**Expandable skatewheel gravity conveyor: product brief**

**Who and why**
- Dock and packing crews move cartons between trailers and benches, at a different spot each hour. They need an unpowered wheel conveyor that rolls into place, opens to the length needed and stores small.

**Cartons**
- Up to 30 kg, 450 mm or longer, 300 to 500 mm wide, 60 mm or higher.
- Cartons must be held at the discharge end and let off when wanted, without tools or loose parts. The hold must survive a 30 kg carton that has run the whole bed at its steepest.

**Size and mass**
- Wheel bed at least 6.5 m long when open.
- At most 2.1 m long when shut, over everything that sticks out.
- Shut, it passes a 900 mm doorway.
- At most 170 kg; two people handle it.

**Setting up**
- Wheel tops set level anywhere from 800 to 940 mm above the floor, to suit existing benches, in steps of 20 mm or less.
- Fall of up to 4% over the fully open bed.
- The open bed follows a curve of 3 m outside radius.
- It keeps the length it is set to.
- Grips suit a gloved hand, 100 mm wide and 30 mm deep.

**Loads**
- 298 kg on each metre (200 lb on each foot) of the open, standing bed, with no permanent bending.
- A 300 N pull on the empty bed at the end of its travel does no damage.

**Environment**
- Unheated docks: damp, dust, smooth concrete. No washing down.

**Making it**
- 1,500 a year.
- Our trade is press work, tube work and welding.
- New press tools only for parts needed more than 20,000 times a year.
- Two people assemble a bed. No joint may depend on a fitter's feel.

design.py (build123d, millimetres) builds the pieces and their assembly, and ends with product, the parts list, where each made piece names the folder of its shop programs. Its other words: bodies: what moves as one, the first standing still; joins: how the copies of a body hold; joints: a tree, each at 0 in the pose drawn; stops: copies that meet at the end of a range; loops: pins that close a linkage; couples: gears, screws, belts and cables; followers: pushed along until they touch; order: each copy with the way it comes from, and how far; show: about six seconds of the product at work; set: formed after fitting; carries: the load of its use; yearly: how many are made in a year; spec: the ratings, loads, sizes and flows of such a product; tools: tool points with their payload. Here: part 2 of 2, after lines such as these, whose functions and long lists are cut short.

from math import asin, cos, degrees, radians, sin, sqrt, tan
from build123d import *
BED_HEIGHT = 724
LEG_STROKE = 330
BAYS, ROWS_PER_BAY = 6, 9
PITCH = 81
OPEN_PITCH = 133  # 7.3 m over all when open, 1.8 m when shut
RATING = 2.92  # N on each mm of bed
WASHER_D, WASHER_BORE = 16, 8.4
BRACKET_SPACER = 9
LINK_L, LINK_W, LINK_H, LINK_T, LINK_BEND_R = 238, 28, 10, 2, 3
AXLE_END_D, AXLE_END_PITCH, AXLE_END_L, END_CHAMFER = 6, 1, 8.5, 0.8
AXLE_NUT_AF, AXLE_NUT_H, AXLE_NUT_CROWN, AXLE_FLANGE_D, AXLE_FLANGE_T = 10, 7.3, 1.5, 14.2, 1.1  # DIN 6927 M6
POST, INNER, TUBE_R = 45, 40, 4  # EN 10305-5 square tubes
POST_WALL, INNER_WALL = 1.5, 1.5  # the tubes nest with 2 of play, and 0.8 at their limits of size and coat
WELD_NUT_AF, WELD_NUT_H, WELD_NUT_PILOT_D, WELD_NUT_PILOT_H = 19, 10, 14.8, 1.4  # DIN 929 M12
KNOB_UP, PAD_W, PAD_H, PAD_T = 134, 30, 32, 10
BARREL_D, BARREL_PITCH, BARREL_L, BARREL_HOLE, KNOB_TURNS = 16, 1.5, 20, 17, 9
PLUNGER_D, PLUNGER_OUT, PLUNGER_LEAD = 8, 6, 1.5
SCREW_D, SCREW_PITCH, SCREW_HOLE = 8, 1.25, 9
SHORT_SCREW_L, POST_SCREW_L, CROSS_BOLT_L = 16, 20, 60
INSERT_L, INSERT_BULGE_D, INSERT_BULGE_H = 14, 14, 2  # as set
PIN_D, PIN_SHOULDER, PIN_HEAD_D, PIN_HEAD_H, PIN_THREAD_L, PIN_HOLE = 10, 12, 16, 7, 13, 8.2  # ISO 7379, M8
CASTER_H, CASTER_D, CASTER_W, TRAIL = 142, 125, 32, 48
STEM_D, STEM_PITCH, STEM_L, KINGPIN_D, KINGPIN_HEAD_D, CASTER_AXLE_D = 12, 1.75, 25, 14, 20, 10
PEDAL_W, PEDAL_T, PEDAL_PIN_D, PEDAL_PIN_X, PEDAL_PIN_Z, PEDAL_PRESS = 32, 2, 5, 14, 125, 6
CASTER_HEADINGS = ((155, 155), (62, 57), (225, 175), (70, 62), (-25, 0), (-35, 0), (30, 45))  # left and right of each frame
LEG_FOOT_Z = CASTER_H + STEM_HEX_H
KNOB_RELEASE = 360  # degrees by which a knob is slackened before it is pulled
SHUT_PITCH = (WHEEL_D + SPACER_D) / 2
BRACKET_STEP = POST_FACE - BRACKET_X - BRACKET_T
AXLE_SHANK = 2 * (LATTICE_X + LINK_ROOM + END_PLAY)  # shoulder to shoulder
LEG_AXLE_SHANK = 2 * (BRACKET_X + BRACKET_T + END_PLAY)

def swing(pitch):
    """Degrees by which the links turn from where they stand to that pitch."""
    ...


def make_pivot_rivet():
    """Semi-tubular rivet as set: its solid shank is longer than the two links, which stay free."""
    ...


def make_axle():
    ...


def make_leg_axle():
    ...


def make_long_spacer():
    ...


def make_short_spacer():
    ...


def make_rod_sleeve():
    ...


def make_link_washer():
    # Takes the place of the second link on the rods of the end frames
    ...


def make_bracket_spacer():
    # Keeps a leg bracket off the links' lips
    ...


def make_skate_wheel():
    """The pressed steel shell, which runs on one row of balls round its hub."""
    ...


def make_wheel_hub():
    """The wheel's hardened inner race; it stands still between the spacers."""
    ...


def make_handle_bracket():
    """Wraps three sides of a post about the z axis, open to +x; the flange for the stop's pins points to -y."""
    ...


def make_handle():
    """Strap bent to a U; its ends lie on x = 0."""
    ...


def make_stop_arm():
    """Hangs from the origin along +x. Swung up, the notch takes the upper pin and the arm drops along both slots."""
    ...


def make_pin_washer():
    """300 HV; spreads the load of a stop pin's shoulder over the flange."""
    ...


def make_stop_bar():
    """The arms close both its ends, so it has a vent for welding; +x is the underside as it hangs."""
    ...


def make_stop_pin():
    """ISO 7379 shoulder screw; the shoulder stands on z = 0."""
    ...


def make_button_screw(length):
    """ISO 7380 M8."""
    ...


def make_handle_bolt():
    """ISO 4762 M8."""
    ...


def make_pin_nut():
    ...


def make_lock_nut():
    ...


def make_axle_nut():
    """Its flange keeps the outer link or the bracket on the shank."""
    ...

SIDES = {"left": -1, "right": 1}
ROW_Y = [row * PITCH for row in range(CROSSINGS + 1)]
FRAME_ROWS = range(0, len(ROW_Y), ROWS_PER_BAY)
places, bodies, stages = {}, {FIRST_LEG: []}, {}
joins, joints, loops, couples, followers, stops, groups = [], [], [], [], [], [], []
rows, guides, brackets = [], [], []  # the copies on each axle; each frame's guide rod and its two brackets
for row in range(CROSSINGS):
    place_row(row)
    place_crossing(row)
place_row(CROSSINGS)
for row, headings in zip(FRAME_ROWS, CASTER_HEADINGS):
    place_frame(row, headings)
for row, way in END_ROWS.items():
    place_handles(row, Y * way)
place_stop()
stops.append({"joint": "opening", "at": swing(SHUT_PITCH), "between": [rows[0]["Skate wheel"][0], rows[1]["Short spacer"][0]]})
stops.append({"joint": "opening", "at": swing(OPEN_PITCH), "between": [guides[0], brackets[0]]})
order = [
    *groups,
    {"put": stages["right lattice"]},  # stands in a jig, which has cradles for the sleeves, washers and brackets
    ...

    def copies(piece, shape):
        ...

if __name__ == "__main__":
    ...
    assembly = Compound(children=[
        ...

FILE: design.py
        *copies("Pivot rivet", make_pivot_rivet()),  # Pivot rivet
        *copies("Axle", make_axle()),  # Axle
        *copies("Leg axle", make_leg_axle()),  # Leg axle
        *copies("Skate wheel", make_skate_wheel()),  # Skate wheel
        *copies("Wheel hub", make_wheel_hub()),  # Wheel hub
        *copies("Long spacer", make_long_spacer()),  # Long spacer
        *copies("Short spacer", make_short_spacer()),  # Short spacer
        *copies("Rod sleeve", make_rod_sleeve()),  # Rod sleeve
        *copies("Link washer", make_link_washer()),  # Link washer
        *copies("Bracket spacer", make_bracket_spacer()),  # Bracket spacer
        *copies("Axle nut", make_axle_nut()),  # Axle nut
        *copies("Handle bracket", make_handle_bracket()),  # Handle bracket
        *copies("Handle", make_handle()),  # Handle
        *copies("Stop arm", make_stop_arm()),  # Stop arm
        *copies("Stop bar", make_stop_bar()),  # Stop bar
        *copies("Pin washer", make_pin_washer()),  # Pin washer
        *copies("Stop pin", make_stop_pin()),  # Stop pin
        *copies("Pin nut", make_pin_nut()),  # Pin nut
        *copies("Lock nut", make_lock_nut()),  # Lock nut
        *copies("Bracket screw", make_button_screw(SHORT_SCREW_L)),  # Bracket screw
        *copies("Post screw", make_button_screw(POST_SCREW_L)),  # Post screw
        *copies("Cross bolt", make_button_screw(CROSS_BOLT_L)),  # Cross bolt
        *copies("Handle bolt", make_handle_bolt()),  # Handle bolt
    ])

STEEL, S355 = "mild steel S235", "structural steel S355"
ZINC, BLACK, IVORY = "zinc steel", "#1b1c18 paint", "#dcd8c4 plastic"
SKATE_WHEEL = "steel skate wheel 49.2 x 15 with ball bearing, bore 8.1, hub 25.4, 27 kg"
KNOB = "clamping index plunger M16 x 1.5 with star knob 38, spring-loaded pin 8, stroke 6"
CASTER = "swivel caster 125 x 32 with M12 stem, 135 kg rolling, 270 kg standing"
BRAKED_CASTER = "swivel caster 125 x 32 with tread brake and M12 stem, 135 kg rolling, 270 kg standing"


def made(name, material, finish, **more):
    return {name: {"folder": name.lower().replace(" ", "_"), "material": material, "finish": finish, **more}}


def thread(male, d, pitch, z0, z1):
    return [{"male": male, "d": d, "pitch": pitch, "from": [0, 0, z0], "to": [0, 0, z1]}]


def rod_threads(shank):
    return [one for end in (-1, 1) for one in thread(True, AXLE_END_D, AXLE_END_PITCH, end * shank / 2, end * (shank / 2 + AXLE_END_L))]


def bought_caster(kind, unit):
    return {
        f"{kind} stem": {"bought": unit, "material": STEEL, "finish": ZINC, "grams": 110, "threads": thread(True, STEM_D, STEM_PITCH, LEG_FOOT_Z, LEG_FOOT_Z + STEM_L)},
        f"{kind} fork": {"bought": unit, "material": STEEL, "finish": ZINC, "grams": 300},
        f"{kind} wheel": {"bought": unit, "material": "PP", "finish": "#474845 plastic", "grams": 210},
        f"{kind} tyre": {"bought": unit, "material": "rubber PU", "finish": "#353133 rubber", "grams": 140},
    }


def bed_at(pitch):
    """The bed pushed or pulled to that pitch, with the casters rolling as far as their frames go."""
    rolled = {f"caster wheel {frame} {hand}": round(degrees(2 * row * (pitch - PITCH) / CASTER_D)) for frame, row in enumerate(FRAME_ROWS[1:], 2) for hand in SIDES}
    return {"opening": swing(pitch), **rolled}


def casters_in_line():
    return {f"swivel {frame} {hand}": 90 - heading for frame, pair in enumerate(CASTER_HEADINGS[1:len(FRAME_ROWS)], 2) for hand, heading in zip(SIDES, pair)}


def every(kind, value):
    return {joint["name"]: value for joint in joints if joint["name"].startswith(kind)}


# The way of the rated load, 3500 N on each open bay, with the casters trailing the worst way; stresses and yield points in N/mm2:
#   skate wheel     55 N of its 265
#   axles and rods  carry the middle lattice to the outer two, 490 of 940
#   outer links     154 N m at the centre hole beside the second frame from an end, 280 of 355
#   pivot rivet     2600 N in shear, 52 of 200
#   leg axles       590 of 1240; they bow 12 mm, and 2 mm under a carton of 30 kg
#   leg bracket     2140 N across its step, 130 of 355 at the upper screw, then by two screws into the post
#   inner leg       the knob's plunger bears on it with 178 of 355, without the help of friction
#   caster          222 kg of the 270 that it bears standing
# With the pivots' play, the side lattices of an inner bay sag 2 mm empty, 3.6 under a carton of 30 kg and 5.3 at the rating, those of an end bay 2.7, 4 and 8.
# Over a carton's three rows that takes at most 0.8 % off the fall, and 1.8 % at the rating; the legs give 1.25, 2.5, 3.75 or, on average, 4.6 %.
# A pull of 300 N on the open bed puts 2030 N on each slot's end: 210 in the links and 570 in the leg axles.
# The lattices give 250 mm under it, and are their own buffer; the brakes of an empty bed skid at 130 N.
# A carton of 30 kg that runs down the whole 330 mm strikes the raised stop at 2.1 m/s with about 3150 N: 303 of 355 beside the arms' notches.
# Hands and gravity move everything: there is no drive, cable or hose.
product = {
    "name": "Expandable skatewheel gravity conveyor",
    "yearly": 1500,
    "pieces": {
        **made("Link", S355, ZINC),
        **made("Pivot rivet", "cold-heading steel C10C", ZINC, set=True),
        **made("Axle", "bolt steel 23MnB4", ZINC, threads=rod_threads(AXLE_SHANK)),
        **made("Leg axle", "alloy steel 42CrMo4", ZINC, threads=rod_threads(LEG_AXLE_SHANK)),
        **made("Long spacer", "PVC", IVORY),
        **made("Short spacer", "PVC", IVORY),
        **made("Rod sleeve", "PVC", IVORY),
        **made("Leg bracket", S355, ZINC),
        **made("Post", STEEL, BLACK),
        **made("Socket", STEEL, BLACK),
        **made("Knob pad", STEEL, BLACK, threads=thread(False, BARREL_D, BARREL_PITCH, 0, PAD_T)),
        **made("Bracket boss", STEEL, BLACK, threads=thread(False, SCREW_D, SCREW_PITCH, 0, BRACKET_STEP)),
        **made("Cross tube", STEEL, BLACK),
        **made("Crush sleeve", S355, ZINC),
        **made("Inner leg", S355, ZINC),
        **made("Leg plug", STEEL, ZINC),
        **made("Handle bracket", STEEL, ZINC),
        **made("Handle", STEEL, ZINC),
        **made("Stop arm", S355, BLACK),
        **made("Stop bar", STEEL, BLACK),
        "Skate wheel": {"bought": SKATE_WHEEL, "material": "steel DC01", "finish": ZINC, "grams": 52},
        "Wheel hub": {"bought": SKATE_WHEEL, "material": "case-hardening steel 16MnCr5", "finish": ZINC, "grams": 16},
        "Post cap": {"bought": f"ribbed plug for square tube {POST} x {POST}, wall 1.5 to 3, yellow, hot-stamped in black with warning sign ISO 7010-W024", "material": "HDPE", "finish": "#f9a800 plastic"},
        "Link washer": {"bought": f"nylon washer {WASHER_BORE} x {WASHER_D} x {LINK_T}", "material": "PA6", "finish": IVORY},
        "Bracket spacer": {"bought": f"nylon spacer {WASHER_BORE} x {WASHER_D} x {BRACKET_SPACER}", "material": "PA6", "finish": IVORY},
        "Pin washer": {"bought": "ISO7089 M8", "finish": ZINC},
        "Knob barrel": {"bought": KNOB, "material": "free-cutting steel 11SMnPb30", "finish": "blackened steel", "grams": 24, "threads": thread(True, BARREL_D, BARREL_PITCH, 0, BARREL_L)},
        "Knob": {"bought": KNOB, "finish": "black plastic", "grams": 38},
        **bought_caster("Caster", CASTER),
        **bought_caster("Braked caster", BRAKED_CASTER),
        "Brake pedal": {"bought": BRAKED_CASTER, "material": STEEL, "finish": ZINC, "grams": 80},
        "Stop pin": {"bought": f"shoulder screw ISO 7379 {PIN_D} x {PIN_SHOULDER}, M{SCREW_D}", "material": "alloy steel 42CrMo4", "finish": ZINC, "threads": thread(True, SCREW_D, SCREW_PITCH, 0, -PIN_THREAD_L)},
        "Rivet nut": {"bought": "blind rivet nut M8, knurled, small countersunk head, grip 0.5 to 3", "material": "cold-heading steel C10C", "finish": ZINC, "set": True,
                      "threads": thread(False, SCREW_D, SCREW_PITCH, -POST_WALL - INSERT_BULGE_H, -INSERT_L)},
        "Weld nut": {"bought": "hexagon weld nut DIN 929 M12, unplated", "material": "cold-heading steel C10C", "finish": ZINC, "threads": thread(False, STEM_D, STEM_PITCH, -WELD_NUT_PILOT_H, WELD_NUT_H)},
        "Axle nut": {"bought": "flange lock nut DIN 6927 M6", "material": "cold-heading steel C10C", "finish": ZINC, "threads": thread(False, AXLE_END_D, AXLE_END_PITCH, 0, AXLE_NUT_H)},
        "Pin nut": {"bought": "ISO4032 M8", "finish": ZINC},
        "Lock nut": {"bought": "ISO7040 M8", "finish": ZINC},
        "Bracket screw": {"bought": f"ISO7380 M8x{SHORT_SCREW_L}", "finish": ZINC},
        "Post screw": {"bought": f"ISO7380 M8x{POST_SCREW_L}", "finish": ZINC},
        "Cross bolt": {"bought": f"ISO7380 M8x{CROSS_BOLT_L}", "finish": ZINC},
        "Handle bolt": {"bought": f"ISO4762 M8x{SHORT_SCREW_L}", "finish": ZINC},
    },
    "bodies": bodies,
    "joins": joins,
    "joints": joints,
    "loops": loops,
    "couples": couples,
    "followers": followers,
    "stops": stops,
    "tools": [{"on": rows[-1]["Skate wheel"][0], "at": [0, ROW_Y[-1], BED_HEIGHT], "payload_kg": round(RATING * OPEN_PITCH / 9.81)}],  # one row's share of the rating
    "carries": [{"on": [wheel for row in rows[:ROWS_PER_BAY + 1] for wheel in row["Skate wheel"]], "newtons": round(RATING * ROWS_PER_BAY * OPEN_PITCH)}],  # what a bay carries when fully open
    "order": order,
    "show": [
        {"move": casters_in_line(), "seconds": 0.3},
        {"move": bed_at(SHUT_PITCH), "seconds": 1.2},
        {"move": bed_at(OPEN_PITCH), "seconds": 1.6},
        {"move": {**every("brake", PEDAL_PRESS), **every("knob", KNOB_RELEASE), **every("plunger", PLUNGER_OUT)}, "seconds": 0.4},
        {"move": every("leg", LEG_STROKE), "seconds": 1},
        {"move": {**every("plunger", 0), **every("knob", 0), "stop.turn": 180}, "seconds": 0.8},
        {"move": every("wheels", 720), "seconds": 0.8, "steady": True},
    ],
    "spec": {
        "grams": 134000,
        "size": [None, None, BED_HEIGHT],
        "loads": [{"on": "Handle-1", "newtons": 300, "way": [0, -1, 0]}],  # pulled against the brakes
    },
}
